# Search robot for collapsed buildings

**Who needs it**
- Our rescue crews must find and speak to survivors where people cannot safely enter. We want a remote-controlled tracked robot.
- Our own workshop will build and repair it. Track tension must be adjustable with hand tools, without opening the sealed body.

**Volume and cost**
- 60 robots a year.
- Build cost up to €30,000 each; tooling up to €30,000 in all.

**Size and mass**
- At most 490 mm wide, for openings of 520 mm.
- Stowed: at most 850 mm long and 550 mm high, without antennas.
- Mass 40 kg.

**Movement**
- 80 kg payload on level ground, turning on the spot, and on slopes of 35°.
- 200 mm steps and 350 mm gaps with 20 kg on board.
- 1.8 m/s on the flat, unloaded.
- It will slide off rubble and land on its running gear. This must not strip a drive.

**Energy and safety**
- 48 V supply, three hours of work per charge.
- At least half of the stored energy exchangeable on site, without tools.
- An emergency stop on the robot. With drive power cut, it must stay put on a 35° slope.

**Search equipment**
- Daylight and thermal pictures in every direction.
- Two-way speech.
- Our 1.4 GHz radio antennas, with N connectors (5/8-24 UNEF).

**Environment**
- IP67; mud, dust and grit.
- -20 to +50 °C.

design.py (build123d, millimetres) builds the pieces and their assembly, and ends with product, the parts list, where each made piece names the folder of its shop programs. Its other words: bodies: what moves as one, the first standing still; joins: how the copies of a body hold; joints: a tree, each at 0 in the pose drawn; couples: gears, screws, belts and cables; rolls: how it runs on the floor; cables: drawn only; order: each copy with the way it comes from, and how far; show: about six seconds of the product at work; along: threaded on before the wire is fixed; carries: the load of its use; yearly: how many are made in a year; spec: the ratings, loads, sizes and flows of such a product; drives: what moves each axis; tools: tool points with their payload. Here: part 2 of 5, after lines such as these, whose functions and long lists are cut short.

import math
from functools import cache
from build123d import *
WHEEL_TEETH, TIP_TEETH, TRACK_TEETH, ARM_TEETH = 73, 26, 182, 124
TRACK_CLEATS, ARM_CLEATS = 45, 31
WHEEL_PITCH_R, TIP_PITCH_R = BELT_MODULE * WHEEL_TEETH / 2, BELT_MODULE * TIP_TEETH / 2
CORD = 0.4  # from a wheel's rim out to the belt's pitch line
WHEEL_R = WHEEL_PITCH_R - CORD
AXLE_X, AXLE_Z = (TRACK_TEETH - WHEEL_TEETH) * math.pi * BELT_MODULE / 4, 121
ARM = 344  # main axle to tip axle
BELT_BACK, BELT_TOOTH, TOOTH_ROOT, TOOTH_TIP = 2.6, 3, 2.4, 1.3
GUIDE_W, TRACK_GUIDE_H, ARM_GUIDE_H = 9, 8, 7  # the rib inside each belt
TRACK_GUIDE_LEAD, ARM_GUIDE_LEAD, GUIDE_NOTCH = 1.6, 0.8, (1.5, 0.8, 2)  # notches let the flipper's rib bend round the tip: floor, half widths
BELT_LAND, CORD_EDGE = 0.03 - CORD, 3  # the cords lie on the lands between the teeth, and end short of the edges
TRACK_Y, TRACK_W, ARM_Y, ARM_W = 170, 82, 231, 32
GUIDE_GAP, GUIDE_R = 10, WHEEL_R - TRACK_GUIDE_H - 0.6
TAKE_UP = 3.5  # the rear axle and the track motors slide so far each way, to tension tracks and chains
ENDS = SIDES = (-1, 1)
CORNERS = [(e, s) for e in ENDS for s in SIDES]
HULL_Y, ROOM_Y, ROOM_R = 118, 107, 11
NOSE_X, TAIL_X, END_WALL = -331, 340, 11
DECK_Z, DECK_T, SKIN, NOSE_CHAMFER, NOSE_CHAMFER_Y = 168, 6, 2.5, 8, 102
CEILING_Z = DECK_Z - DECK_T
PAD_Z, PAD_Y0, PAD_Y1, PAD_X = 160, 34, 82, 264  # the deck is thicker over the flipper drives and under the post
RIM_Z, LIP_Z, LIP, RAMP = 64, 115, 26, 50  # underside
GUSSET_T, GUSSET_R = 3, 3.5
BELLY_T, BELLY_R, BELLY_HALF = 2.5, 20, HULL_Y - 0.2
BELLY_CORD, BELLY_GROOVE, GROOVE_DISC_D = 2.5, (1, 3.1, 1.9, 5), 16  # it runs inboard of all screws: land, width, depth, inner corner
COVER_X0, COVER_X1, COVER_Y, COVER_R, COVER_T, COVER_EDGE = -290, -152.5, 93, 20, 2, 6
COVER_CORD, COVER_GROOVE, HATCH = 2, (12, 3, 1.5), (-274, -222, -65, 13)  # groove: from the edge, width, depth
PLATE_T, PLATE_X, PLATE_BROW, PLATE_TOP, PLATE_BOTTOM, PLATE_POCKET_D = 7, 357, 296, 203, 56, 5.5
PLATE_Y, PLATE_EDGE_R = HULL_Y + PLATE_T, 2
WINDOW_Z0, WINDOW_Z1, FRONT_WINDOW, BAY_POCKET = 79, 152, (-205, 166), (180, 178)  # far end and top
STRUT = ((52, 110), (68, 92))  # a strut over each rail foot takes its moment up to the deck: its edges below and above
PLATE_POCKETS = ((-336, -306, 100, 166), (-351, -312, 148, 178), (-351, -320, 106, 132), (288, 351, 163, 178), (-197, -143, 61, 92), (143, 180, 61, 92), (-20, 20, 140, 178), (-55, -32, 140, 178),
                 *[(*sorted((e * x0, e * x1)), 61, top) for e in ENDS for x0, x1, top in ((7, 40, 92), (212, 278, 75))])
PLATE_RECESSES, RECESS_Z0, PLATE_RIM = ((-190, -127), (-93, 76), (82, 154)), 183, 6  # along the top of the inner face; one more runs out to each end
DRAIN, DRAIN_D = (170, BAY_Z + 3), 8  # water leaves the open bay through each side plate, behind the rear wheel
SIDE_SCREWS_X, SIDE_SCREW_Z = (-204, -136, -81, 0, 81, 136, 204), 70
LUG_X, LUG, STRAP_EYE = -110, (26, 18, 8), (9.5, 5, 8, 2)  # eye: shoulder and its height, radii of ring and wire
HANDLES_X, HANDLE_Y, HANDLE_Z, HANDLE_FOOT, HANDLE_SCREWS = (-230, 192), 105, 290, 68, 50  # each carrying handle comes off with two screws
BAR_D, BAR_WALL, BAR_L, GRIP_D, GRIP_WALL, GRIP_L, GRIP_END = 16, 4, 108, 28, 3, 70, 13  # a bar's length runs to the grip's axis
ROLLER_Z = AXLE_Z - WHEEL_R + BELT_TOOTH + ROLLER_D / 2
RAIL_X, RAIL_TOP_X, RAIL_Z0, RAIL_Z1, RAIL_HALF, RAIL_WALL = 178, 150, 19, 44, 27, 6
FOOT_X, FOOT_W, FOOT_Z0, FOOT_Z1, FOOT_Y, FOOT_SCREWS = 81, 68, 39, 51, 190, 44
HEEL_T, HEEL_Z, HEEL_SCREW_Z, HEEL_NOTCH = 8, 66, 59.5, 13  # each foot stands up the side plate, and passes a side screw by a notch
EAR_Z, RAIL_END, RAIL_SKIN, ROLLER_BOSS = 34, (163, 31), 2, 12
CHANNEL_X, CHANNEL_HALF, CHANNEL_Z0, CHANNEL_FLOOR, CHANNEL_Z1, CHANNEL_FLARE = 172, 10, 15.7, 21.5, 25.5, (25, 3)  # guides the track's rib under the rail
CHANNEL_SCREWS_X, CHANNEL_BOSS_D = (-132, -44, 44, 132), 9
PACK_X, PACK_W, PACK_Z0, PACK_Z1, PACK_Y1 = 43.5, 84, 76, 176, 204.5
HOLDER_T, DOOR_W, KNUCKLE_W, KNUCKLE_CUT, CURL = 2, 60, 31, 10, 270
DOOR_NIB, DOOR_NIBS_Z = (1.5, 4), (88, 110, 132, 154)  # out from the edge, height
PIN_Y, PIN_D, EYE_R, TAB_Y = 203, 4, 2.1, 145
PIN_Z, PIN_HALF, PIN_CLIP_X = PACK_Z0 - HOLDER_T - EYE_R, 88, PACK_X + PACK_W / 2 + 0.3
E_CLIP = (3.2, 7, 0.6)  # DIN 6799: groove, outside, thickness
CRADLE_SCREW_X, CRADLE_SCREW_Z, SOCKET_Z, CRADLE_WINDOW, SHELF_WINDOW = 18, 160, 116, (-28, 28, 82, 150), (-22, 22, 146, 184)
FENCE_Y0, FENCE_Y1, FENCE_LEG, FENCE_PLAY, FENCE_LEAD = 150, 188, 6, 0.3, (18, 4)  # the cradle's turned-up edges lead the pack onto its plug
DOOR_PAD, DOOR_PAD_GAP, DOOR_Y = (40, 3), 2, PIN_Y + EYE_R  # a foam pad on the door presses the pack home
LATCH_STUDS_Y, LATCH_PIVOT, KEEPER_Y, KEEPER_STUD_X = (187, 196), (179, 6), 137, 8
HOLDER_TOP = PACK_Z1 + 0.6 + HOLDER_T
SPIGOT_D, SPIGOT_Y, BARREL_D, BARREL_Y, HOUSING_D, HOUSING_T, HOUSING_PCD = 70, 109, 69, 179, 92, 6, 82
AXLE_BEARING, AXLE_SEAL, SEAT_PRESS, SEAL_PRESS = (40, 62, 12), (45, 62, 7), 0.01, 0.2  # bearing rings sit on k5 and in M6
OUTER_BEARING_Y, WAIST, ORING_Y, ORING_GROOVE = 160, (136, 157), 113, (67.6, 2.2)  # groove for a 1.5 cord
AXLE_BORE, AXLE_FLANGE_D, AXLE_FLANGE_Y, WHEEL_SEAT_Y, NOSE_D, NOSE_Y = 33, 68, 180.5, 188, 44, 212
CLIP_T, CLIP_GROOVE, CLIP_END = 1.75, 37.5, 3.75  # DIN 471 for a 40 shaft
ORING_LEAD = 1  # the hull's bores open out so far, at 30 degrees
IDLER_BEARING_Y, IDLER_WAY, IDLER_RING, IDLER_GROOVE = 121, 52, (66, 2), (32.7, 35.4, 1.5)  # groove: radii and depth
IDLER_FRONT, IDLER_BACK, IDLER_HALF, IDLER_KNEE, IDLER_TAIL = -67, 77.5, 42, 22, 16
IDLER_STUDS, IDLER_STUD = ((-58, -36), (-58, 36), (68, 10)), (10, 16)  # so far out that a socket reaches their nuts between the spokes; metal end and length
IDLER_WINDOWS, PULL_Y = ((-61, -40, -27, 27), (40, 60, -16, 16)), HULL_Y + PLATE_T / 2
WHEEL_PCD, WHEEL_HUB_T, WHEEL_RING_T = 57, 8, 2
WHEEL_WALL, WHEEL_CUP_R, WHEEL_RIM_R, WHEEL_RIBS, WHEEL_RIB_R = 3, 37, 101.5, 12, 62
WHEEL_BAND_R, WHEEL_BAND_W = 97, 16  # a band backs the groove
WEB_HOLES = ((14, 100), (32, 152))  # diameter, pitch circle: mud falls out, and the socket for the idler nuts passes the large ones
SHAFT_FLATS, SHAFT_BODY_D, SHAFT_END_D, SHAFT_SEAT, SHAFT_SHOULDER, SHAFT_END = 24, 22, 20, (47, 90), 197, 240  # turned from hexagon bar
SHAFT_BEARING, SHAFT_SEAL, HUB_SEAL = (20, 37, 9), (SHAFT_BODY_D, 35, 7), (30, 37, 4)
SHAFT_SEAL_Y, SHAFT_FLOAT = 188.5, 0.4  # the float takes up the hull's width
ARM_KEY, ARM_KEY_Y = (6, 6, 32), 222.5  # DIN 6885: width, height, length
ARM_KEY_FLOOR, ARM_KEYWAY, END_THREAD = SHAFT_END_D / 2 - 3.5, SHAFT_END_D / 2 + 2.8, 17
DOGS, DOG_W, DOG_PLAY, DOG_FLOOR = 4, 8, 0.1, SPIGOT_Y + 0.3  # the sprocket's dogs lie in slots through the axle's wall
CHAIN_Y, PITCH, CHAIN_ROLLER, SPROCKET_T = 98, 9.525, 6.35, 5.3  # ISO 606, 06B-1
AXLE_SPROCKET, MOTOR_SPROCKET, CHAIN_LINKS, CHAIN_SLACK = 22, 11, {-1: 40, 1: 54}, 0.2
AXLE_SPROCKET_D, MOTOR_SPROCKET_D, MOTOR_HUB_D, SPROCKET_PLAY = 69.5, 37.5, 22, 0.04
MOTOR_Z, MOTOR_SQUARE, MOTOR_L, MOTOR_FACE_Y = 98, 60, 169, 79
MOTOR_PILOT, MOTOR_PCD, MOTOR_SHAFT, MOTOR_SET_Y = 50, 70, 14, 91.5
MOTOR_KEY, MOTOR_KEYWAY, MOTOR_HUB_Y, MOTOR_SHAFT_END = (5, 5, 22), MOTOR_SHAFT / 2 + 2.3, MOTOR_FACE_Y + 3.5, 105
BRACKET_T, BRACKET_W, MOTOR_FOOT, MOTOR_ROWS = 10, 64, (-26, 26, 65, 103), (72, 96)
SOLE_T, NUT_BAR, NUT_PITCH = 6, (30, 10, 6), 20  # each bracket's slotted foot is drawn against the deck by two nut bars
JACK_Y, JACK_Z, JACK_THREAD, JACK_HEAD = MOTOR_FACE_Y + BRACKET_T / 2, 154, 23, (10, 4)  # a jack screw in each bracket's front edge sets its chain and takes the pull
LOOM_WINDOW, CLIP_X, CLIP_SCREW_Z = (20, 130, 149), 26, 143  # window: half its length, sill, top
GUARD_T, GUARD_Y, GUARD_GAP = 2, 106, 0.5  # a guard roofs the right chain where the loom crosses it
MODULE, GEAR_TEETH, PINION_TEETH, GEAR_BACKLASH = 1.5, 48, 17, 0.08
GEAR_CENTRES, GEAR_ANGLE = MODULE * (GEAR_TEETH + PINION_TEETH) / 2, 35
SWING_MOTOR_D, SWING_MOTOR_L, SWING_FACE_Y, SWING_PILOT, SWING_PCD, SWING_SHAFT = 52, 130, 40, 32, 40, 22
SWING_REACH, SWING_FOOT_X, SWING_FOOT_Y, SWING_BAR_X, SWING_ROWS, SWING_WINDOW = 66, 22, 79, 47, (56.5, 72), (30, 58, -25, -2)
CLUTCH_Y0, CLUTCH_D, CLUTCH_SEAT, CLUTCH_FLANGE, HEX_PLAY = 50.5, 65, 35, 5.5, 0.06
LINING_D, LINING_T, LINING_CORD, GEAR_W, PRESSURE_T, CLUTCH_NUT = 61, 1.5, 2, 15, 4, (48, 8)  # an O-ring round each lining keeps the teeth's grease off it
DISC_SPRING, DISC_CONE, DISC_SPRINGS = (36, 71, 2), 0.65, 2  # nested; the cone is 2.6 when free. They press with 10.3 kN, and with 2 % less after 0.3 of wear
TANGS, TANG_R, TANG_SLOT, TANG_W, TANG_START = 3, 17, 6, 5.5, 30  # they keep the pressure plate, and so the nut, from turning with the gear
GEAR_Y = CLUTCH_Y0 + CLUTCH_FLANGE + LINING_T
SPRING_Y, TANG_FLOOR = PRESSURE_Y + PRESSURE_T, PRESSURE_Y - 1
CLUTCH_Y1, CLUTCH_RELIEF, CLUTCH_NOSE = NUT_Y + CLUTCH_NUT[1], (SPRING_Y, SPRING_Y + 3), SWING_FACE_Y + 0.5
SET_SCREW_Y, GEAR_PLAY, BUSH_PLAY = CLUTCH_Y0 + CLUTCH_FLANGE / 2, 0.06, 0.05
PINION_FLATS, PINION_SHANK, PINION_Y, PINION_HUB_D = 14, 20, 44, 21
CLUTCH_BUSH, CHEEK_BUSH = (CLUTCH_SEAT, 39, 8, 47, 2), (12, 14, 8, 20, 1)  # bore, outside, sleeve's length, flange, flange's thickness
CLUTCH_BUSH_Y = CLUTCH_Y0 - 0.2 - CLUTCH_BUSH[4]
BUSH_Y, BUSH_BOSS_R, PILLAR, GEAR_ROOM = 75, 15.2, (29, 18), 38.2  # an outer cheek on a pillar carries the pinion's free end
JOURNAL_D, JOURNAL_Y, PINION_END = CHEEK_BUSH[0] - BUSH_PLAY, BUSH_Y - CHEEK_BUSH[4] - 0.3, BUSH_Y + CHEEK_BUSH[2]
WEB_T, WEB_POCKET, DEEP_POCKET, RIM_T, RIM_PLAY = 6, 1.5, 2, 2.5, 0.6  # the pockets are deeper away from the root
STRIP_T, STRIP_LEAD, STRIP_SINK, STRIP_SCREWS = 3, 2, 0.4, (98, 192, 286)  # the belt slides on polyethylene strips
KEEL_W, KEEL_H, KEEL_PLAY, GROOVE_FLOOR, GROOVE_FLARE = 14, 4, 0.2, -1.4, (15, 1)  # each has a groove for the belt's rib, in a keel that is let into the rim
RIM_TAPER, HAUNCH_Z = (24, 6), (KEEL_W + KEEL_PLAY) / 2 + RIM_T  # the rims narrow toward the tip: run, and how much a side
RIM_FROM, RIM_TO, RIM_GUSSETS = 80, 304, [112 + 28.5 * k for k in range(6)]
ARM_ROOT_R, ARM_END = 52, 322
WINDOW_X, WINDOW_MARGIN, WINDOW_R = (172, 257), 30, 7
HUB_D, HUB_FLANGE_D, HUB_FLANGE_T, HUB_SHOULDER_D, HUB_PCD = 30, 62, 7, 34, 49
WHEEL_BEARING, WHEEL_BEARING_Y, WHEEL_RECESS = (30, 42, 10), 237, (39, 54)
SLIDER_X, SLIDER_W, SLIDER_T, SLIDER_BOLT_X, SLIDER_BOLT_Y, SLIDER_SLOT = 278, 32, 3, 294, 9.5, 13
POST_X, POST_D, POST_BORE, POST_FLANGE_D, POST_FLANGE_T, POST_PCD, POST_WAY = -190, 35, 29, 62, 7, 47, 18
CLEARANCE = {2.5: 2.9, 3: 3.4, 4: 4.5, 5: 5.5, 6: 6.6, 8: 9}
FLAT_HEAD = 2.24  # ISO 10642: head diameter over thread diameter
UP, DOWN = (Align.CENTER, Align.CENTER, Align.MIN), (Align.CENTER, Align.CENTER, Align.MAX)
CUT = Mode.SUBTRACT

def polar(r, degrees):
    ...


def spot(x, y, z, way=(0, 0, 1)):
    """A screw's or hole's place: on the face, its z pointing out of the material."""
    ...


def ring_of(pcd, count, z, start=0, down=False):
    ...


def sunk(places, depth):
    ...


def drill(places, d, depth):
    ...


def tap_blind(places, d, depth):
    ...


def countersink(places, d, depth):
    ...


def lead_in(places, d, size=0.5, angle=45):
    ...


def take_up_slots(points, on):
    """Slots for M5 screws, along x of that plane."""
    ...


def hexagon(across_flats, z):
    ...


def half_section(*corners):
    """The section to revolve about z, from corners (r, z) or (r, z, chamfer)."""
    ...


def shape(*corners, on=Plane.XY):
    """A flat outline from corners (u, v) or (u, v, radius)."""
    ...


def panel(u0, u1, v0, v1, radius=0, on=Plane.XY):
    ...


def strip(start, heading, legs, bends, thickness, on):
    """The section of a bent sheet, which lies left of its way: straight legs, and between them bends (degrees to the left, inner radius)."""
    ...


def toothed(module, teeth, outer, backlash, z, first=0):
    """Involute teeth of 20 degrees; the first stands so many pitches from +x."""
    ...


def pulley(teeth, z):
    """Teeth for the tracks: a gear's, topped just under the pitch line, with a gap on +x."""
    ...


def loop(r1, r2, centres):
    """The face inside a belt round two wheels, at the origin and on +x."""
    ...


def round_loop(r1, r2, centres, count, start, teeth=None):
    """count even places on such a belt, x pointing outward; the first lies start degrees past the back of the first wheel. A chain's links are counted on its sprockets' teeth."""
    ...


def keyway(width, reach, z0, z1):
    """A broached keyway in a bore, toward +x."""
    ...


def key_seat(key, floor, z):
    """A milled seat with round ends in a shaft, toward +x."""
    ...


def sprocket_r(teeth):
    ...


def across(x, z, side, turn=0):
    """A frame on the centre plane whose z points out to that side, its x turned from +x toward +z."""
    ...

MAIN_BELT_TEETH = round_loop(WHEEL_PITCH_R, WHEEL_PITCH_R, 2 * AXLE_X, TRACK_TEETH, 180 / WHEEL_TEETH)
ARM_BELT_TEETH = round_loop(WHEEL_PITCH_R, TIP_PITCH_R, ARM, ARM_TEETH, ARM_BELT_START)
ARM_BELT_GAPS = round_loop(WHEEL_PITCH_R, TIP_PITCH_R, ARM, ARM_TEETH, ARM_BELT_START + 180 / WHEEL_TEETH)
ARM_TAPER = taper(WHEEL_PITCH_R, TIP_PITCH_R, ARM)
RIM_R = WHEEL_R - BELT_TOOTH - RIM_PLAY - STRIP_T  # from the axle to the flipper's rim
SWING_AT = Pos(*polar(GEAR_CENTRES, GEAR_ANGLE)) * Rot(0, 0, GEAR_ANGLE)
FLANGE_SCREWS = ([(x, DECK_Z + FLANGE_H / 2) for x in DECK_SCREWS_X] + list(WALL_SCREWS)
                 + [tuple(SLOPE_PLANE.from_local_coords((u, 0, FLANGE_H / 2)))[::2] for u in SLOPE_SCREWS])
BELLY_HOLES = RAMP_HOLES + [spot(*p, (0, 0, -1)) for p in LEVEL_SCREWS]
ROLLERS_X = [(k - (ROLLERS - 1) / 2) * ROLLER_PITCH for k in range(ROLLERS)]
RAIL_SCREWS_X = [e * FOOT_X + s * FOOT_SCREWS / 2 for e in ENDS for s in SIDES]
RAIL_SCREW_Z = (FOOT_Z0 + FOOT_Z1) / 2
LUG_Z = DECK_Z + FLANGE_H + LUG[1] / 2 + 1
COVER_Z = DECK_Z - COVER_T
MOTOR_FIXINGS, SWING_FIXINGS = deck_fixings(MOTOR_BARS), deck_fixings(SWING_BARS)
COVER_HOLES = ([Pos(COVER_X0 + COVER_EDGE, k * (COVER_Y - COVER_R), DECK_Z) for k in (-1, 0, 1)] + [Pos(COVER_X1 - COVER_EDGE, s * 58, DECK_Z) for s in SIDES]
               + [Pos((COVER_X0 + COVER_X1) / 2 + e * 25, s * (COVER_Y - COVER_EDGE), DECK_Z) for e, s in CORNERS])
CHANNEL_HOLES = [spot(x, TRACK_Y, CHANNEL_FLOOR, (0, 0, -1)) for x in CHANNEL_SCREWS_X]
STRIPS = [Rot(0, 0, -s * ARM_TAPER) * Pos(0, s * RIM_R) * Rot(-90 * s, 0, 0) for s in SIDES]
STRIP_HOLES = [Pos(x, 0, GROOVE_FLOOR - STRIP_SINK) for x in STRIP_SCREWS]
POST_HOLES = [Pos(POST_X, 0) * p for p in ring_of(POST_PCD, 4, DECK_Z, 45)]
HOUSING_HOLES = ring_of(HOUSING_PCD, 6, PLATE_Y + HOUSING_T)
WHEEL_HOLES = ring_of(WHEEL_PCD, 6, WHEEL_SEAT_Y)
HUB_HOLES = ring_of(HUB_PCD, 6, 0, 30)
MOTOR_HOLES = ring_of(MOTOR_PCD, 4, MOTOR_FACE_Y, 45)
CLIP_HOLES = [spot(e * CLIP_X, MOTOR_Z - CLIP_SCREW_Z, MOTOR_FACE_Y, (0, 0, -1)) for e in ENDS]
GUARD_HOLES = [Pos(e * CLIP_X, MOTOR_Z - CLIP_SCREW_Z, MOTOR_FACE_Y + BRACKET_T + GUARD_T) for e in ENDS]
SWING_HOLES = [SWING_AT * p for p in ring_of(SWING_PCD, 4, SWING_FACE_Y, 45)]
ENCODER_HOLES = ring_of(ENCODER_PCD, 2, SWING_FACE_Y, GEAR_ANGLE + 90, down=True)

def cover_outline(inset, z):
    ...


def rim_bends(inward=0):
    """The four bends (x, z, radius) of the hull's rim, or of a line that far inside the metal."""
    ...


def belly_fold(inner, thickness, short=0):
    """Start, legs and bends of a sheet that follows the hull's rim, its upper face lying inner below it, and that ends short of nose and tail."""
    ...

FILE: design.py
def make_deck_cover():
    """Lies flush in the deck, over the control board's plugs; the post's screws pass through it."""
    with BuildPart() as cover:
        extrude(cover_outline(0, 0), COVER_T)
        countersink(sunk(COVER_HOLES, COVER_Z), 3, COVER_T)
        drill(sunk(POST_HOLES, COVER_Z), CLEARANCE[4], COVER_T)
        drill([Pos(POST_X, 0, COVER_T)], POST_WAY, COVER_T)
        drill(sunk(MOTOR_FIXINGS[:1], COVER_Z - COVER_T), CLEARANCE[4], COVER_T)  # outside the seal, for the key of the left drive's screw
    return cover.part


def make_cover_seal():
    edge, width, depth = COVER_GROOVE
    way = cover_outline(edge + width / 2, COVER_Z - depth + COVER_CORD / 2).face().outer_wire()
    with BuildPart() as seal:
        with BuildSketch(Plane(way @ 0, z_dir=way % 0)):
            Circle(COVER_CORD / 2)
        sweep(path=way)
    return seal.part


def make_belly_plate():
    start, legs, bends = belly_fold(0, BELLY_T)
    with BuildPart() as plate:
        extrude(strip(start, 0, legs, bends, BELLY_T, Plane.XZ), BELLY_HALF, both=True)
        drill(sunk(BELLY_HOLES, -BELLY_T), CLEARANCE[4], BELLY_T)
    return plate.part


def make_belly_gasket():  # an endless cord, squeezed by a quarter when the plate lies on the rim
    land, width, depth, corner = BELLY_GROOVE
    inward, outward = depth - BELLY_CORD / 2, land + width / 2
    side = [(NOSE_X + END_WALL - outward, LIP_Z + inward, corner + width / 2), *rim_bends(inward), (TAIL_X - END_WALL + outward, LIP_Z + inward, corner + width / 2)]
    corners = [(x, s * (ROOM_Y + outward), z, r) for s in SIDES for x, z, r in side[::s]]
    with BuildPart() as gasket:
        with BuildLine() as way:
            FilletPolyline(*[c[:3] for c in corners], radius=[c[3] for c in corners], close=True)
        with BuildSketch(Plane(way.wire() @ 0, z_dir=way.wire() % 0)):
            Circle(BELLY_CORD / 2)
        sweep(path=way.wire())
    return gasket.part


def idler_flange(travel, play, on):
    """The outline of the idler housing's flange, or with travel and play that of the window that guides it."""
    half = [(IDLER_FRONT - travel, IDLER_HALF + play, 6.5), (IDLER_KNEE + travel, IDLER_HALF + play, 20), (IDLER_BACK + travel, IDLER_TAIL + play, 6.5)]
    return shape(*half, *[(x, -y, r) for x, y, r in half[::-1]], on=on)


def side_plate(side):
    half = [(FOOT_X - FOOT_W / 2, PLATE_BOTTOM, 7), (FOOT_X - FOOT_W / 2, EAR_Z, 5), (FOOT_X + FOOT_W / 2, EAR_Z, 5), (FOOT_X + FOOT_W / 2, PLATE_BOTTOM, 7),
            (278, PLATE_BOTTOM, 20), (PLATE_X, 102, 16), (PLATE_X, 186, 14), (PLATE_BROW, PLATE_TOP, 40)]
    inner, outer, top = Plane.XZ.offset(-side * HULL_Y), Plane.XZ.offset(-side * PLATE_Y), PLATE_TOP - PLATE_RIM
    with BuildPart() as plate:
        extrude(shape(*half, *[(-c[0], *c[1:]) for c in half[::-1]], on=Plane.XZ.offset(-side * (HULL_Y + PLATE_T / 2))), PLATE_T / 2, both=True)
        fillet(plate.faces().filter_by(Axis.Y).edges(), PLATE_EDGE_R)
        (near0, far0), (near1, far1) = STRUT
        opening = lambda *corners: shape(*[(*c, 6.5) for c in corners], on=outer)
        ahead, behind = (opening((e * far0, WINDOW_Z0), (x, WINDOW_Z0), (x, z), (e * far1, z)) for e, (x, z) in zip(ENDS, (FRONT_WINDOW, BAY_POCKET)))
        between = opening((-near0, WINDOW_Z0), (near0, WINDOW_Z0), (near1, WINDOW_Z1), (-near1, WINDOW_Z1))
        pockets = [behind] + [panel(*pocket, 6.5, outer) for pocket in PLATE_POCKETS] + [panel(x0, x1, RECESS_Z0, top, 3.2, inner) for x0, x1 in PLATE_RECESSES]
        for e, x in zip(ENDS, (HANDLES_X[0] - HANDLE_FOOT / 2 - 4, HANDLES_X[1] + HANDLE_FOOT / 2 + 4)):
            pockets.append(shape((x, RECESS_Z0, 3.2), (x, top, 3.2), (e * PLATE_BROW, top, 34), (e * (PLATE_BROW + 25), top - 7, 3.2), (e * (PLATE_BROW + 25), RECESS_Z0, 3.2), on=inner))
        for pocket in pockets:
            extrude(pocket, PLATE_POCKET_D, both=True, mode=CUT)
        for window in (ahead, between, Pos(AXLE_X, 0, AXLE_Z) * idler_flange(TAKE_UP + 0.5, 0.1, outer)):
            extrude(window, PLATE_T, both=True, mode=CUT)
        face = lambda points: [spot(x, side * PLATE_Y, z, (0, side, 0)) for x, z in points]
        drill(face([(-AXLE_X, AXLE_Z)]), SPIGOT_D + 2 * ORING_LEAD, PLATE_T)
        lead_in(face([(-AXLE_X, AXLE_Z)]), SPIGOT_D + 2 * ORING_LEAD)
        drill(sunk([across(-AXLE_X, AXLE_Z, side) * p for p in HOUSING_HOLES], HOUSING_T), 5, PLATE_T)
        drill([spot(PLATE_X, side * PULL_Y, AXLE_Z, (1, 0, 0))], CLEARANCE[4], PLATE_X - AXLE_X - IDLER_BACK)  # for the tension screw
        drill(face(FLANGE_SCREWS) + face((e * PACK_X + s * CRADLE_SCREW_X, CRADLE_SCREW_Z) for e, s in CORNERS), 4, PLATE_T)
        drill(face((x, SIDE_SCREW_Z) for x in SIDE_SCREWS_X), CLEARANCE[4], PLATE_T)
        drill(face([DRAIN]), DRAIN_D, PLATE_T)
        countersink([spot(x, side * HULL_Y, RAIL_SCREW_Z, (0, -side, 0)) for x in RAIL_SCREWS_X], 6, PLATE_T)  # flush, for the belly plate to pass
        drill(face((x + e * HANDLE_SCREWS / 2, LUG_Z) for x in HANDLES_X for e in ENDS) + face((x, HEEL_SCREW_Z) for x in RAIL_SCREWS_X), 5, PLATE_T)
        if side < 0:
            drill(face([(LUG_X, LUG_Z)]), 5, PLATE_T)
    return plate.part


def make_left_plate():
    return side_plate(-1)


def make_right_plate():
    return side_plate(1)


def screwed_block(length, holes):
    width, height = LUG[1:]
    with BuildPart() as block:
        extrude(panel(-length / 2, length / 2, -width / 2, width / 2, 4), height)
        drill([Pos(x, 0, height) for x in holes], 10, 3)
        drill([Pos(x, 0, height) for x in holes], CLEARANCE[5], height)
    return block.part


def make_handle_lug():
    return screwed_block(LUG[0], [0])


def make_handle_foot():
    with BuildPart() as foot:
        add(screwed_block(HANDLE_FOOT, [e * HANDLE_SCREWS / 2 for e in ENDS]))
        drill([spot(0, LUG[1], HULL_Y - HANDLE_Y, (0, 1, 0))], BAR_D, 2 * LUG[1])  # bed for the upright bar
    return foot.part


def make_handle_bar():
    """Hangs from the origin, coped to the grip, which lies along y."""
    with BuildPart() as bar:
        Cylinder(BAR_D / 2, BAR_L, align=DOWN)
        drill([Location()], BAR_D - 2 * BAR_WALL, BAR_L)
        drill([spot(0, BAR_D, 0, (0, 1, 0))], GRIP_D, 2 * BAR_D)
    return bar.part


def make_handle_grip():
    return washer(GRIP_D - 2 * GRIP_WALL, GRIP_D, GRIP_L)


# ================================================================ rails and battery holders, drawn for the right side
def make_rail():
    inner, outer = TRACK_Y - RAIL_HALF, TRACK_Y + RAIL_HALF
    with BuildPart() as rail:
        half = [(RAIL_X, RAIL_Z0, 1.5), (RAIL_X, RAIL_Z0 + 4, 1.5), (RAIL_TOP_X, RAIL_Z1, 6)]
        extrude(shape(*half, *[(-c[0], *c[1:]) for c in half[::-1]], on=Plane.XZ.offset(-TRACK_Y)), RAIL_HALF, both=True)
        for e in ENDS:
            extrude(panel(e * FOOT_X - FOOT_W / 2, e * FOOT_X + FOOT_W / 2, PLATE_Y, FOOT_Y, on=Plane.XY.offset(FOOT_Z0)), FOOT_Z1 - FOOT_Z0)
            extrude(panel(e * FOOT_X - FOOT_W / 2, e * FOOT_X + FOOT_W / 2, PLATE_Y, PLATE_Y + HEEL_T, on=Plane.XY.offset(FOOT_Z0)), HEEL_Z - FOOT_Z0)
        heel = lambda x, z: spot(x, PLATE_Y + HEEL_T, z, (0, 1, 0))
        drill([heel(e * FOOT_X, HEEL_Z) for e in ENDS], HEEL_NOTCH, HEEL_T)
        drill([heel(x, HEEL_SCREW_Z) for x in RAIL_SCREWS_X], CLEARANCE[5], HEEL_T)
        extrude(panel(-RAIL_TOP_X, RAIL_TOP_X, inner + RAIL_WALL, outer - RAIL_WALL, 6.5), RAIL_Z1 - RAIL_SKIN, mode=CUT)
        for a, b in zip(ROLLERS_X, ROLLERS_X[1:]):
            extrude(panel(a + ROLLER_BOSS / 2, b - ROLLER_BOSS / 2, inner + SKIN, outer - SKIN, 6.5), RAIL_Z1 - RAIL_SKIN, mode=CUT)
        extrude(panel(-RAIL_END[0], RAIL_END[0], inner + RAIL_WALL, outer - RAIL_WALL, 6.5), RAIL_END[1], mode=CUT)
        for e in ENDS:
            extrude(panel(e * FOOT_X - FOOT_W / 2 + 4, e * FOOT_X + FOOT_W / 2 - 4, inner + RAIL_WALL, FOOT_Y - 4, 6.5), FOOT_Z1 - RAIL_SKIN, mode=CUT)
        extrude(panel(-RAIL_X, RAIL_X, TRACK_Y - CHANNEL_HALF - 0.1, TRACK_Y + CHANNEL_HALF + 0.1), CHANNEL_Z1, mode=CUT)
        bosses = sunk(CHANNEL_HOLES, CHANNEL_Z1 - CHANNEL_FLOOR)
        with Locations(*bosses):
            Cylinder(CHANNEL_BOSS_D / 2, RAIL_Z1 - CHANNEL_Z1, align=DOWN)
        tap_blind(bosses, 4, 9.5)
        drill([spot(x, TRACK_Y + s * RAIL_HALF, ROLLER_Z, (0, s, 0)) for x in ROLLERS_X for s in SIDES], 6, RAIL_WALL)
        tap_blind([spot(x, PLATE_Y, RAIL_SCREW_Z, (0, -1, 0)) for x in RAIL_SCREWS_X], 6, 14.6)
    return rail.part


def rib_way(x0, x1, run, flare):
    """The groove in which a belt's rib runs, flared at both ends."""
    half = [(x0, GUIDE_GAP / 2 + flare), (x0 + run, GUIDE_GAP / 2), (x1 - run, GUIDE_GAP / 2), (x1, GUIDE_GAP / 2 + flare)]
    return shape(*half, *[(x, -y) for x, y in half[::-1]])


def make_track_guide():
    with BuildPart() as guide:
        extrude(panel(-CHANNEL_X, CHANNEL_X, -CHANNEL_HALF, CHANNEL_HALF, on=Plane.XY.offset(CHANNEL_Z0)), CHANNEL_Z1 - CHANNEL_Z0)
        extrude(rib_way(-CHANNEL_X, CHANNEL_X, *CHANNEL_FLARE), CHANNEL_FLOOR, mode=CUT)
        countersink([Pos(0, -TRACK_Y) * hole for hole in CHANNEL_HOLES], 4, CHANNEL_Z1 - CHANNEL_FLOOR)
    return guide.part


def cradle_fold():
    top, inside = HOLDER_TOP, PLATE_Y + 2 * HOLDER_T
    legs = [TAB_Y - inside, top - HOLDER_T - PACK_Z0 - 2 * HOLDER_T, PIN_Y - inside, 0]
    return (TAB_Y, top), legs, [(90, HOLDER_T), (90, HOLDER_T), (-CURL, EYE_R)]


def door_fold():
    top = HOLDER_TOP - HOLDER_T
    legs = [PIN_Y + EYE_R - HOLDER_T - TAB_Y - 1, top - HOLDER_T - PIN_Z, 0]
    return (TAB_Y + 1, top), legs, [(-90, HOLDER_T), (-CURL, EYE_R)]


def make_cradle():
    start, legs, bends = cradle_fold()
    shelf = PACK_W / 2 - 2 * HOLDER_T
    with BuildPart() as cradle:
        extrude(strip(start, 180, legs, bends, HOLDER_T, Plane.YZ), PACK_W / 2, both=True)
        for s in SIDES:
            extrude(panel(*sorted((s * (shelf - HOLDER_T), s * PACK_W)), FENCE_Y0 - HOLDER_T, FENCE_Y1 + HOLDER_T), PACK_Z0, mode=CUT)  # bend reliefs
        fences = strip((-PACK_W / 2, PACK_Z0 + HOLDER_T + FENCE_LEG), -90, [FENCE_LEG, 2 * shelf, FENCE_LEG], [(90, HOLDER_T)] * 2, HOLDER_T, Plane.XZ.offset(-FENCE_Y0))
        extrude(fences, FENCE_Y1 - FENCE_Y0, dir=(0, 1, 0))
        extrude(panel(-KNUCKLE_W / 2 - 0.5, KNUCKLE_W / 2 + 0.5, PIN_Y - KNUCKLE_CUT, PIN_Y + KNUCKLE_CUT), PACK_Z0 + 1, mode=CUT)
        back = lambda x, z: spot(x, PLATE_Y + HOLDER_T, z, (0, 1, 0))
        drill([back(s * CRADLE_SCREW_X, CRADLE_SCREW_Z) for s in SIDES], CLEARANCE[4], HOLDER_T)
        extrude(panel(*CRADLE_WINDOW, 5, Plane.XZ.offset(-PLATE_Y)), -HOLDER_T, mode=CUT)
        extrude(panel(*SHELF_WINDOW, 5), PACK_Z0, mode=CUT)
        drill([Pos(s * KEEPER_STUD_X, KEEPER_Y, HOLDER_TOP) for s in SIDES], 3, HOLDER_T)
    return cradle.part


def make_door():
    start, legs, bends = door_fold()
    with BuildPart() as door:
        extrude(strip(start, 0, legs, bends, HOLDER_T, Plane.YZ), DOOR_W / 2, both=True)
        for s in SIDES:
            extrude(panel(*sorted((s * KNUCKLE_W / 2, s * DOOR_W)), PIN_Y - KNUCKLE_CUT, PIN_Y + KNUCKLE_CUT), PACK_Z0 + 1, mode=CUT)
        with Locations(*[(0, DOOR_Y + HOLDER_T / 2, z) for z in DOOR_NIBS_Z]):
            Box(DOOR_W + 2 * DOOR_NIB[0], HOLDER_T, DOOR_NIB[1])
        drill([Pos(0, y, HOLDER_TOP) for y in LATCH_STUDS_Y], 3, HOLDER_T)
    return door.part

def make_hinge_pin():
    """One pin runs through both holders of a side."""
    r, groove, outer = PIN_D / 2, E_CLIP[0] / 2, PIN_CLIP_X + E_CLIP[2] + 0.04
    half = [(r, PIN_CLIP_X), (groove, PIN_CLIP_X), (groove, outer), (r, outer), (r, PIN_HALF, 0.4), (0, PIN_HALF)]
    with BuildPart() as pin:
        revolve(half_section(*half, *[(c[0], -c[1], *c[2:]) for c in half[::-1]]), Axis.Z)
    return pin.part


# ================================================================ axle units; z runs out along the axle
def barrel(root, inner_bearing):
    """The corners of a housing's section from its flange's outer face, over the barrel and back through the bore to the inner bearing's shoulder."""
    seat, shoulder = (AXLE_BEARING[1] - SEAT_PRESS) / 2, inner_bearing + AXLE_BEARING[2]
    return [(BARREL_D / 2, root), (BARREL_D / 2, WAIST[0]), (seat + 1, WAIST[0]), (seat + 1, WAIST[1]), (BARREL_D / 2, WAIST[1]), (BARREL_D / 2, BARREL_Y, 0.5),
            (seat, BARREL_Y, 0.8), (seat, OUTER_BEARING_Y), (seat - 2, OUTER_BEARING_Y), (seat - 2, shoulder), (seat, shoulder)]


def make_axle_housing():
    seat, face = (AXLE_BEARING[1] - SEAT_PRESS) / 2, PLATE_Y + HOUSING_T
    spigot, groove, half = SPIGOT_D / 2 - 0.02, ORING_GROOVE[0] / 2, ORING_GROOVE[1] / 2
    with BuildPart() as housing:
        revolve(half_section((seat, SPIGOT_Y, 0.5), (spigot, SPIGOT_Y, 0.8), (spigot, ORING_Y - half), (groove, ORING_Y - half), (groove, ORING_Y + half), (spigot, ORING_Y + half),
                             (spigot, PLATE_Y), (HOUSING_D / 2, PLATE_Y, 0.5), (HOUSING_D / 2, face, 0.5), *barrel(face, SPIGOT_Y)), Axis.Z)
        drill(HOUSING_HOLES, CLEARANCE[5], HOUSING_T)
    return housing.part


def make_idler_housing():
    """Slides on the hull's wall in the side plate's window. A screw from behind draws it back until the track has 250 N a strand; three nuts on sealed studs then clamp it."""
    seat, (inner, outer, depth) = (AXLE_BEARING[1] - SEAT_PRESS) / 2, IDLER_GROOVE
    with BuildPart() as housing:
        extrude(idler_flange(0, 0, Plane.XY.offset(HULL_Y)), PLATE_T)
        drill([Pos(0, 0, PLATE_Y)], BARREL_D, PLATE_T)
        revolve(half_section((seat, HULL_Y, 0.5), (BARREL_D / 2, HULL_Y), *barrel(PLATE_Y, IDLER_BEARING_Y)), Axis.Z)
        revolve(half_section((inner, HULL_Y), (outer, HULL_Y), (outer, HULL_Y + depth), (inner, HULL_Y + depth)), Axis.Z, mode=CUT)
        extrude(take_up_slots(sorted({(x, s * y) for x, y in IDLER_STUDS for s in SIDES}), Plane.XY.offset(HULL_Y)), PLATE_T, mode=CUT)  # it fits either side
        for window in IDLER_WINDOWS:
            extrude(panel(*window, 6.5, Plane.XY.offset(HULL_Y)), PLATE_T, mode=CUT)
        tap_blind([spot(IDLER_BACK, 0, PULL_Y, (1, 0, 0))], 4, 13)
    return housing.part


def axle(clip_face):
    r, land, seat, shoulder = (AXLE_BEARING[0] + SEAT_PRESS) / 2, AXLE_SEAL[0] / 2, (SHAFT_BEARING[1] - SEAT_PRESS) / 2, OUTER_BEARING_Y + AXLE_BEARING[2]
    groove, end, floor, gland = clip_face - CLIP_T - 0.1, clip_face - CLIP_END, SHAFT_SHOULDER - SHAFT_FLOAT, SHAFT_SEAL[1] / 2
    with BuildPart() as tube:
        revolve(half_section((AXLE_BORE / 2, end, 0.5), (r, end, 0.8), (r, groove), (CLIP_GROOVE / 2, groove), (CLIP_GROOVE / 2, clip_face), (r, clip_face),
                             (r, shoulder), (land, shoulder, 0.8), (land, AXLE_FLANGE_Y), (AXLE_FLANGE_D / 2, AXLE_FLANGE_Y, 0.5), (AXLE_FLANGE_D / 2, WHEEL_SEAT_Y, 0.5),
                             (NOSE_D / 2 - 0.03, WHEEL_SEAT_Y), (NOSE_D / 2 - 0.03, NOSE_Y, 0.8), (seat, NOSE_Y, 0.8),
                             (seat, floor), (gland, floor, 0.3), (gland, SHAFT_SEAL_Y), (AXLE_BORE / 2, SHAFT_SEAL_Y)), Axis.Z)
        drill(WHEEL_HOLES, 5, WHEEL_SEAT_Y - AXLE_FLANGE_Y)
    return tube.part


def make_idler_axle():
    return axle(IDLER_BEARING_Y)


def make_drive_axle():
    with BuildPart() as tube:
        add(axle(CHAIN_Y - SPROCKET_T / 2))
        with PolarLocations(AXLE_BORE / 2, DOGS):
            Box(AXLE_BORE / 2, DOG_W, DOG_FLOOR, align=UP, mode=CUT)
    return tube.part


@cache
def make_main_wheel():
    y0, y1, hub = TRACK_Y - TRACK_W / 2, ARM_Y - GUIDE_GAP / 2, WHEEL_SEAT_Y + WHEEL_HUB_T
    with BuildPart() as wheel:
        extrude(pulley(WHEEL_TEETH, y0), y1 - y0, dir=(0, 0, 1))
        revolve(half_section((GUIDE_R, TRACK_Y - GUIDE_GAP / 2), (WHEEL_R + 1, TRACK_Y - GUIDE_GAP / 2), (WHEEL_R + 1, TRACK_Y + GUIDE_GAP / 2), (GUIDE_R, TRACK_Y + GUIDE_GAP / 2)), Axis.Z, mode=CUT)
        # a cup over the axle housing, a web in the middle and ribs that carry the rim to both its edges
        web = TRACK_Y - WHEEL_WALL / 2
        revolve(half_section((0, y0), (WHEEL_RIM_R, y0), (WHEEL_RIM_R, y0 + 1), (WHEEL_RIB_R + 10, web), (WHEEL_CUP_R, web), (WHEEL_CUP_R, WHEEL_SEAT_Y), (NOSE_D / 2, WHEEL_SEAT_Y, 1),
                             (NOSE_D / 2, hub), (WHEEL_RIB_R, hub), (WHEEL_RIM_R, y1 - 1), (WHEEL_RIM_R, y1), (0, y1)), Axis.Z, mode=CUT)
        for r, floor in ((WHEEL_RIM_R, WHEEL_BAND_W / 2), (WHEEL_BAND_R, WHEEL_WALL / 2)):
            with BuildSketch(mode=Mode.PRIVATE) as pockets:
                Circle(r)
                Circle(WHEEL_CUP_R + WHEEL_WALL + 1, mode=CUT)
                with PolarLocations(r / 2, WHEEL_RIBS):
                    Rectangle(r + 2, WHEEL_WALL, mode=CUT)
                fillet(pockets.vertices(), 6.5)
            for s in SIDES:
                extrude(Pos(0, 0, TRACK_Y + s * floor) * pockets.sketch, s * TRACK_W, dir=(0, 0, 1), mode=CUT)
        for d, pcd in WEB_HOLES:
            drill(ring_of(pcd, WHEEL_RIBS, web + WHEEL_WALL, 180 / WHEEL_RIBS), d, WHEEL_WALL)
        drill(sunk(WHEEL_HOLES, -WHEEL_HUB_T), CLEARANCE[5], WHEEL_HUB_T)
    return wheel.part


def make_wheel_ring():  # spreads the screws' load on the nylon wheel
    with BuildPart() as ring:
        Cylinder(AXLE_FLANGE_D / 2 + 2, WHEEL_RING_T, align=UP)
        drill([Pos(0, 0, WHEEL_RING_T)], NOSE_D + 1, WHEEL_RING_T)
        drill(ring_of(WHEEL_PCD, 6, WHEEL_RING_T), CLEARANCE[5], WHEEL_RING_T)
    return ring.part


def round_teeth(teeth, *corners):
    """An outline that passes these corners (outward from the pitch line, along it) at each tooth of a track."""
    return [(tooth * Pos(*corner)).position for tooth in teeth for corner in corners]


def make_cords(teeth, width):
    with BuildPart() as sleeve:
        with BuildSketch():
            for level, mode in ((CORD, Mode.ADD), (BELT_LAND, CUT)):
                Polygon(*round_teeth(teeth, (level, -TOOTH_ROOT), (level, TOOTH_ROOT)), align=None, mode=mode)
        extrude(amount=width / 2 - CORD_EDGE, both=True)
    return sleeve.part


def belt(r2, centres, teeth, cleats, width, guide, lead, notches=()):  # moulded in the shape in which it runs, not round on a drum
    """A toothed track with cross cleats and a guide rib in the middle, cured round its cords."""
    band = lambda inner, outer: loop(WHEEL_PITCH_R + outer, r2 + outer, centres) - loop(WHEEL_PITCH_R + inner, r2 + inner, centres)
    flank, crest = ((BELT_LAND, TOOTH_ROOT), (BELT_LAND - 0.4, TOOTH_ROOT), (-CORD - BELT_TOOTH, TOOTH_TIP)), AXLE_Z - WHEEL_PITCH_R
    with BuildPart() as rib:
        extrude(band(-CORD - guide, 1), GUIDE_W / 2, both=True)
        chamfer([edge for flat in rib.faces().filter_by(Axis.Z) for edge in flat.inner_wires()[0].edges()], lead)
        if notches:
            floor, narrow, wide = GUIDE_NOTCH
            with BuildSketch(), Locations(*notches):
                Polygon((-guide - 1, wide), (-guide - 1, -wide), (-CORD - floor, -narrow), (-CORD - floor, narrow), align=None)
            extrude(amount=GUIDE_W, both=True, mode=CUT)
    with BuildPart() as track:
        with BuildSketch():
            add(loop(WHEEL_PITCH_R + BELT_BACK, r2 + BELT_BACK, centres))
            with Locations(*round_loop(WHEEL_PITCH_R, r2, centres, cleats, 0)):
                Polygon((BELT_BACK - 1, -2.5), (crest, -1.25), (crest, 1.25), (BELT_BACK - 1, 2.5), align=None)
            Polygon(*round_teeth(teeth, *[(u, -v) for u, v in flank], *flank[::-1]), align=None, mode=CUT)
        extrude(amount=width / 2, both=True)
        add(rib.part)
        add(make_cords(teeth, width), mode=CUT)
    return track.part


@cache
def make_main_track():
    return belt(WHEEL_PITCH_R, 2 * AXLE_X, MAIN_BELT_TEETH, TRACK_CLEATS, TRACK_W, TRACK_GUIDE_H, TRACK_GUIDE_LEAD)


@cache
def make_flipper_track():
    return belt(TIP_PITCH_R, ARM, ARM_BELT_TEETH, ARM_CLEATS, ARM_W, ARM_GUIDE_H, ARM_GUIDE_LEAD, ARM_BELT_GAPS)


# ================================================================ drives; y points down in the brackets
def make_motor_bracket():
    top, face = MOTOR_Z - CEILING_Z, MOTOR_FACE_Y + BRACKET_T
    sole = Plane.XZ.offset(-top)
    with BuildPart() as bracket:
        extrude(shape((-BRACKET_W / 2, top), (BRACKET_W / 2, top), (BRACKET_W / 2, BRACKET_W / 2, 7), (-BRACKET_W / 2, BRACKET_W / 2, 7), on=Plane.XY.offset(MOTOR_FACE_Y)), BRACKET_T)
        extrude(panel(*MOTOR_FOOT, on=sole), -SOLE_T)
        extrude(take_up_slots([(e * NUT_PITCH / 2, y) for e in ENDS for y in MOTOR_ROWS], sole), -SOLE_T, mode=CUT)
        half, sill, lintel = LOOM_WINDOW
        extrude(panel(-half, half, MOTOR_Z - lintel, MOTOR_Z - sill, 6.5, Plane.XY.offset(MOTOR_FACE_Y)), BRACKET_T, mode=CUT)
        tap_blind([spot(e * BRACKET_W / 2, MOTOR_Z - JACK_Z, JACK_Y, (e, 0, 0)) for e in ENDS], 6, JACK_THREAD)  # either edge may be the front
        drill(CLIP_HOLES, 3, BRACKET_T)
        drill([Pos(0, 0, face)], MOTOR_PILOT, BRACKET_T)
        lead_in([spot(0, 0, MOTOR_FACE_Y, (0, 0, -1))], MOTOR_PILOT)
        countersink(sunk(MOTOR_HOLES, -BRACKET_T), 5, BRACKET_T)
    return bracket.part


def guard_fold():
    """Down the bracket's outer face from its screws, and out over the chain at the window's sill."""
    top, face = CLIP_SCREW_Z + 5, MOTOR_FACE_Y + BRACKET_T
    return (MOTOR_Z - top, face), [top - LOOM_WINDOW[1] - 2 * GUARD_T, GUARD_Y - face - 2 * GUARD_T], [(90, GUARD_T)]


def make_chain_guard():
    (top, face), legs, bends = guard_fold()
    half, sill = LOOM_WINDOW[0], MOTOR_Z - LOOM_WINDOW[1]
    with BuildPart() as guard:
        extrude(strip((top, face), 0, legs, bends, GUARD_T, Plane.YZ), BRACKET_W / 2, both=True)
        extrude(panel(-half, half, top, sill), face + 3 * GUARD_T, mode=CUT)
        extrude(panel(GUARD_T - half, half - GUARD_T, sill - GUARD_T, sill, on=Plane.XY.offset(face + GUARD_GAP)), 3 * GUARD_T)  # a tongue closes the gap to the sill
        drill(GUARD_HOLES, CLEARANCE[3], GUARD_T)
    return guard.part


def make_nut_bar():
    length, width, height = NUT_BAR
    with BuildPart() as bar:
        Box(length, width, height, align=UP)
        drill([Pos(e * NUT_PITCH / 2, 0, height) for e in ENDS], 5, height)
    return bar.part


def sprocket(teeth, outside, bore, hub_d, hub):
    """Teeth to ISO 606 for a 06B-1 chain, bevelled to lead it in; the hub ends at that height."""
    r, bore, way = outside / 2, (bore + SPROCKET_PLAY) / 2, 1 if hub > CHAIN_Y else -1
    near, far = CHAIN_Y + way * SPROCKET_T / 2, CHAIN_Y - way * SPROCKET_T / 2
    with BuildPart() as wheel:
        revolve(half_section((bore, far, 0.5), (r - 3, far), (r, far + way * 0.8), (r, near - way * 0.8), (r - 3, near), (hub_d / 2, near), (hub_d / 2, hub, 0.5), (bore, hub, 0.5)), Axis.Z)
        with BuildSketch(Plane.XY.offset(CHAIN_Y)), PolarLocations(sprocket_r(teeth), teeth):
            Circle(CHAIN_ROLLER / 2 + 0.1)
            Polygon((-1.3, -2.95), (3, -5), (3, 5), (-1.3, 2.95), align=None)
        extrude(amount=SPROCKET_T / 2, both=True, mode=CUT)
    return wheel.part


def dog_bore():
    """The axle sprocket's bore, with its dogs standing into it."""
    with BuildSketch() as bore:
        Circle((AXLE_BEARING[0] + DOG_PLAY) / 2)
        with PolarLocations(AXLE_BORE / 2, DOGS):
            Rectangle(AXLE_BORE / 2, DOG_W - DOG_PLAY, mode=CUT)
        Circle((AXLE_BORE + SPROCKET_PLAY) / 2)
    return bore.sketch


def make_axle_sprocket():
    with BuildPart() as wheel:
        add(sprocket(AXLE_SPROCKET, AXLE_SPROCKET_D, AXLE_BORE, 48, SPIGOT_Y))
        extrude(dog_bore(), SPIGOT_Y, mode=CUT)
    return wheel.part


def make_motor_sprocket():
    with BuildPart() as wheel:
        add(sprocket(MOTOR_SPROCKET, MOTOR_SPROCKET_D, MOTOR_SHAFT, MOTOR_HUB_D, MOTOR_HUB_Y))
        keyway(MOTOR_KEY[0], MOTOR_KEYWAY, MOTOR_FACE_Y, SPIGOT_Y)
        drill([spot(0, -MOTOR_HUB_D / 2, MOTOR_SET_Y, (0, -1, 0))], 4, MOTOR_HUB_D / 2)
    return wheel.part


def make_swing_bracket():
    top, face = AXLE_Z - PAD_Z, SWING_FACE_Y + BRACKET_T
    sole = Plane.XZ.offset(-top)
    with BuildPart() as bracket:
        outline = shape((-4, top), (SWING_REACH, top), (SWING_REACH, 54, 14), (22, 54, 14), (-27, 27, 14), (-27, -14, 14))
        extrude(Pos(0, 0, SWING_FACE_Y) * outline, BRACKET_T)
        extrude(panel(SWING_FOOT_X, SWING_REACH, face, SWING_FOOT_Y, on=sole), -SOLE_T)
        extrude(take_up_slots([(SWING_BAR_X + e * NUT_PITCH / 2, y) for e in ENDS for y in SWING_ROWS], sole), -SOLE_T, mode=CUT)
        with BuildSketch() as cheek:
            Circle(BUSH_BOSS_R)
            Rectangle(*PILLAR, align=(Align.MIN, Align.CENTER))
            fillet([v for v in cheek.vertices() if 1 < v.X < BUSH_BOSS_R], 6.5)
            with Locations((-GEAR_CENTRES, 0)):
                Circle(GEAR_ROOM, mode=CUT)
        extrude(Pos(0, 0, face) * (SWING_AT * cheek.sketch & outline), PINION_END - face)
        extrude(panel(*SWING_WINDOW, 6.5, Plane.XY.offset(SWING_FACE_Y)), BRACKET_T, mode=CUT)
        drill([Pos(0, 0, face)], CLUTCH_BUSH[3] + 1, face - CLUTCH_BUSH_Y)
        drill([Pos(0, 0, face)], CLUTCH_BUSH[1], BRACKET_T)
        lead_in([Pos(0, 0, CLUTCH_BUSH_Y)], CLUTCH_BUSH[1])
        drill([SWING_AT * Pos(0, 0, BUSH_Y)], SWING_PILOT, BUSH_Y - SWING_FACE_Y)
        drill([SWING_AT * Pos(0, 0, PINION_END)], CHEEK_BUSH[1], CHEEK_BUSH[2])
        for y, d in ((SWING_FACE_Y, SWING_PILOT), (BUSH_Y, CHEEK_BUSH[1])):
            lead_in([SWING_AT * spot(0, 0, y, (0, 0, -1))], d)
        drill(sunk(SWING_HOLES, -BRACKET_T), CLEARANCE[5], BRACKET_T)
        drill(ENCODER_HOLES, 3, BRACKET_T)
    return bracket.part


def make_cross_shaft():
    r, corners = SHAFT_BODY_D / 2, SHAFT_FLATS / 2 + 1.7
    half = [(r, SHAFT_SHOULDER, 0.3), (SHAFT_END_D / 2, SHAFT_SHOULDER), (SHAFT_END_D / 2, SHAFT_END, 0.8), (0, SHAFT_END)]
    seat = [(r, SHAFT_SEAT[0] - 5), (corners, SHAFT_SEAT[0]), (corners, SHAFT_SEAT[1]), (r, SHAFT_SEAT[1] + 5)]
    with BuildPart() as shaft:
        revolve(half_section(*seat, *half, *[(c[0], -c[1], *c[2:]) for c in half[::-1]]), Axis.Z)
        extrude(hexagon(SHAFT_FLATS, 0), SHAFT_END, both=True, mode=Mode.INTERSECT)
        for s in SIDES:
            extrude(key_seat(ARM_KEY, ARM_KEY_FLOOR, s * ARM_KEY_Y), 5, mode=CUT)
            tap_blind([spot(0, 0, s * SHAFT_END, (0, 0, s))], 8, END_THREAD)
    return shaft.part


def make_clutch_hub():
    """Its nose runs in the bracket's bush, which so takes the teeth's force and holds the clutch in line for the shaft."""
    bore, seat, face, (y0, y1) = SHAFT_FLATS / 2, CLUTCH_SEAT / 2, CLUTCH_Y0 + CLUTCH_FLANGE, CLUTCH_RELIEF
    nose = seat - BUSH_PLAY / 2
    with BuildPart() as hub:
        revolve(half_section((bore, CLUTCH_NOSE, 0.5), (nose, CLUTCH_NOSE, 0.8), (nose, CLUTCH_Y0), (CLUTCH_D / 2, CLUTCH_Y0, 0.5), (CLUTCH_D / 2, face, 0.2), (seat, face), (seat, y0),
                             (seat - 1.2, y0), (seat - 1.2, y1), (seat, y1), (seat, CLUTCH_Y1, 1), (bore, CLUTCH_Y1, 1)), Axis.Z)
        extrude(hexagon(SHAFT_FLATS + HEX_PLAY, 0), CLUTCH_Y1, mode=CUT)
        drill(ring_of(2 * TANG_R, TANGS, CLUTCH_Y1, TANG_START), TANG_SLOT, CLUTCH_Y1 - TANG_FLOOR)
        drill([spot(0, -CLUTCH_D / 2, SET_SCREW_Y, (0, -1, 0))], 3, CLUTCH_D / 2)
    return hub.part


def washer(bore, outside, thickness):
    with BuildPart() as disc:
        Cylinder(outside / 2, thickness, align=UP)
        Cylinder(bore / 2, thickness, align=UP, mode=CUT)
    return disc.part


def make_pressure_plate():
    with BuildPart() as plate:
        with BuildSketch():
            Circle(DISC_SPRING[1] / 2)
            Circle(CLUTCH_SEAT / 2 + 0.2, mode=CUT)
            with PolarLocations(TANG_R + 1, TANGS, TANG_START):
                SlotCenterToCenter(2, TANG_W)
        extrude(amount=PRESSURE_T)
    return plate.part


def make_swing_gear():
    bore = (CLUTCH_SEAT + GEAR_PLAY) / 2
    with BuildPart() as gear:
        extrude(toothed(MODULE, GEAR_TEETH, MODULE * (GEAR_TEETH / 2 + 1), GEAR_BACKLASH, 0), GEAR_W, dir=(0, 0, 1))
        revolve(half_section((0, 0), (bore + 0.5, 0), (bore, 0.5), (bore, GEAR_W - 0.5), (bore + 0.5, GEAR_W), (0, GEAR_W)), Axis.Z, mode=CUT)
    return gear.part


def make_swing_pinion():
    """Cut on a solid shaft, whose hexagon plugs into the gearbox's hollow output."""
    hub, journal = PINION_HUB_D / 2, JOURNAL_D / 2
    with BuildPart() as pinion:
        extrude(hexagon(PINION_FLATS - HEX_PLAY, PINION_Y), -PINION_SHANK)
        revolve(half_section((0, PINION_Y - PINION_SHANK), (hub - 2, PINION_Y - PINION_SHANK, 2), (hub - 2, PINION_Y), (0, PINION_Y)), Axis.Z, mode=Mode.INTERSECT)
        revolve(half_section((0, PINION_Y), (hub, PINION_Y, 0.5), (hub, JOURNAL_Y, 0.5), (journal, JOURNAL_Y), (journal, PINION_END, 0.8), (0, PINION_END)), Axis.Z)
        extrude(toothed(MODULE, PINION_TEETH, MODULE * (PINION_TEETH / 2 + 1), GEAR_BACKLASH, GEAR_Y), GEAR_W, dir=(0, 0, 1))
    return pinion.part


# ================================================================ flippers; x runs along the arm
def make_arm_hub():
    bore, r, start, seat = SHAFT_END_D / 2 + 0.01, HUB_D / 2, SHAFT_SHOULDER + SHAFT_BEARING[2], ARM_Y - WEB_T / 2
    end = WHEEL_BEARING_Y + WHEEL_BEARING[2]  # flush with the wheel's bearing: the end washer seats on the hub, and its rim only keeps the bearing on
    with BuildPart() as hub:
        revolve(half_section((bore, start, 0.5), (r, start, 1), (r, seat - HUB_FLANGE_T), (HUB_FLANGE_D / 2, seat - HUB_FLANGE_T, 0.5), (HUB_FLANGE_D / 2, seat, 0.5),
                             (HUB_SHOULDER_D / 2 - 0.02, seat), (HUB_SHOULDER_D / 2 - 0.02, WHEEL_BEARING_Y, 0.5), (r, WHEEL_BEARING_Y), (r, end, 0.5), (bore, end, 0.5)), Axis.Z)
        keyway(ARM_KEY[0], ARM_KEYWAY, start, end)
        drill(sunk(HUB_HOLES, -seat), 5, HUB_FLANGE_T)
    return hub.part


def rim_point(along, inward, side):
    """A point of the flipper plate, measured along its rim from the wheel and inward from the rim."""
    p = Vector(along, RIM_R - inward).rotate(Axis.Z, -ARM_TAPER)
    return p.X, side * p.Y


def rim_y(x, inward):
    return (RIM_R - inward - polar(x, ARM_TAPER)[1]) / polar(1, ARM_TAPER)[0]


def rim_outline(on=Plane.XY):
    """A rim and its strip as the belt sees them."""
    half = [(RIM_FROM, ARM_W / 2), (RIM_TO - RIM_TAPER[0], ARM_W / 2), (RIM_TO, ARM_W / 2 - RIM_TAPER[1])]
    return shape(*half, *[(x, -y) for x, y in half[::-1]], on=on)


@cache
def make_flipper_plate():
    wing, channel = (ARM_W - WEB_T) / 2, (KEEL_W + KEEL_PLAY) / 2
    with BuildPart() as rim:  # the rim above the web, with its haunch and gussets
        extrude(shape((0, 0), (-RIM_T - wing, 0), (-RIM_T, wing), (0, wing), on=Plane.YZ.offset(RIM_FROM)), RIM_TO - RIM_FROM)
        stops = [RIM_FROM - 5, *[g + s * GUSSET_T / 2 for g in RIM_GUSSETS for s in SIDES], RIM_TO + 5]
        for a, b in zip(stops[::2], stops[1::2]):
            extrude(panel(a, b, -2 * ARM_W, -RIM_T - KEEL_H, GUSSET_R), wing, mode=CUT)
            extrude(panel(a, b, -2 * ARM_W, -RIM_T, GUSSET_R, Plane.XY.offset(HAUNCH_Z - WEB_T / 2)), wing, mode=CUT)
        extrude(rim_outline(Plane.XZ.shift_origin((0, 0, -WEB_T / 2))), ARM_W, mode=Mode.INTERSECT)
    with BuildPart() as plate:
        corner = rim_point(RIM_FROM, 0, 1)
        lead = math.degrees(math.atan2(corner[1], corner[0]) + math.acos(ARM_ROOT_R / math.hypot(*corner)))
        with BuildSketch():
            Circle(ARM_ROOT_R)
            Polygon(polar(ARM_ROOT_R, -lead), rim_point(RIM_FROM, 0, -1), rim_point(RIM_TO, 0, -1), (ARM_END + 4, -SLIDER_W / 2 - 4), (ARM_END + 4, SLIDER_W / 2 + 4),
                    rim_point(RIM_TO, 0, 1), corner, polar(ARM_ROOT_R, lead), align=None)
        extrude(amount=WEB_T / 2, both=True)
        one = Rot(0, 0, -ARM_TAPER) * Pos(0, RIM_R, WEB_T / 2) * rim.part
        pair = [one, one.mirror(Plane.XZ)]
        add(pair + [r.mirror(Plane.XY) for r in pair])
        extrude(shape(*[(x, s * rim_y(x, WINDOW_MARGIN), WINDOW_R) for x, s in zip(WINDOW_X + WINDOW_X[::-1], (1, 1, -1, -1))]), WEB_T, both=True, mode=CUT)
        for face in SIDES:
            on = Plane.XY.offset(face * WEB_T / 2)
            shallow, deep = [panel(SLIDER_X - 4, ARM_END + 20, -SLIDER_W / 2 - 0.1, SLIDER_W / 2 + 0.1, 3.5, on)], []
            for s in SIDES:
                x0, x1, x2 = 40, 95, WINDOW_X[0] - 12
                outer = [(x2, s * 2, 6.5), (x2, s * rim_y(x2, WINDOW_MARGIN), 6.5), (x1, s * rim_y(x1, WINDOW_MARGIN), 6.5)]
                shallow.append(shape((x0, s * 2, 6.5), *outer, (x0, s * 46, 6.5), on=on))
                deep += [shape((x1, s * 2, 6.5), *outer, on=on), shape(*[(*rim_point(u, v, s), 3.5) for u, v in ((RIM_FROM, 17), (245, 17), (245, 25), (RIM_FROM, 25))], on=on)]
            for pockets, depth in ((shallow, WEB_POCKET), (deep, DEEP_POCKET)):
                for pocket in pockets:
                    extrude(pocket, depth, both=True, mode=CUT)
        drill([Pos(0, 0, WEB_T / 2)], HUB_SHOULDER_D, WEB_T)
        countersink(sunk(HUB_HOLES, -WEB_T / 2), 5, WEB_T)
        drill([Pos(SLIDER_BOLT_X, s * SLIDER_BOLT_Y, WEB_T / 2) for s in SIDES], CLEARANCE[5], WEB_T)
        for side in STRIPS:
            extrude(panel(0, ARM + ARM_W, -channel, channel, on=Plane(side)), -KEEL_H, mode=CUT)
            tap_blind([side * Pos(x, 0, -KEEL_H) for x in STRIP_SCREWS], 3, 6.7)
    return plate.part


def make_slide_strip():
    with BuildPart() as slide:
        extrude(rim_outline(), STRIP_T)
        chamfer(slide.edges().filter_by(Axis.Y).group_by(Axis.Z)[-1], STRIP_LEAD)
        extrude(panel(RIM_FROM, RIM_TO, -KEEL_W / 2, KEEL_W / 2), -KEEL_H)
        extrude(Pos(0, 0, GROOVE_FLOOR) * rib_way(RIM_FROM, RIM_TO, *GROOVE_FLARE), STRIP_T - GROOVE_FLOOR, mode=CUT)
        drill(STRIP_HOLES, CLEARANCE[3], KEEL_H)
        lead_in(sunk(STRIP_HOLES, -STRIP_SINK), 3, 3 * (FLAT_HEAD - 1) / 2 + STRIP_SINK)  # the heads lie under the groove's floor
    return slide.part
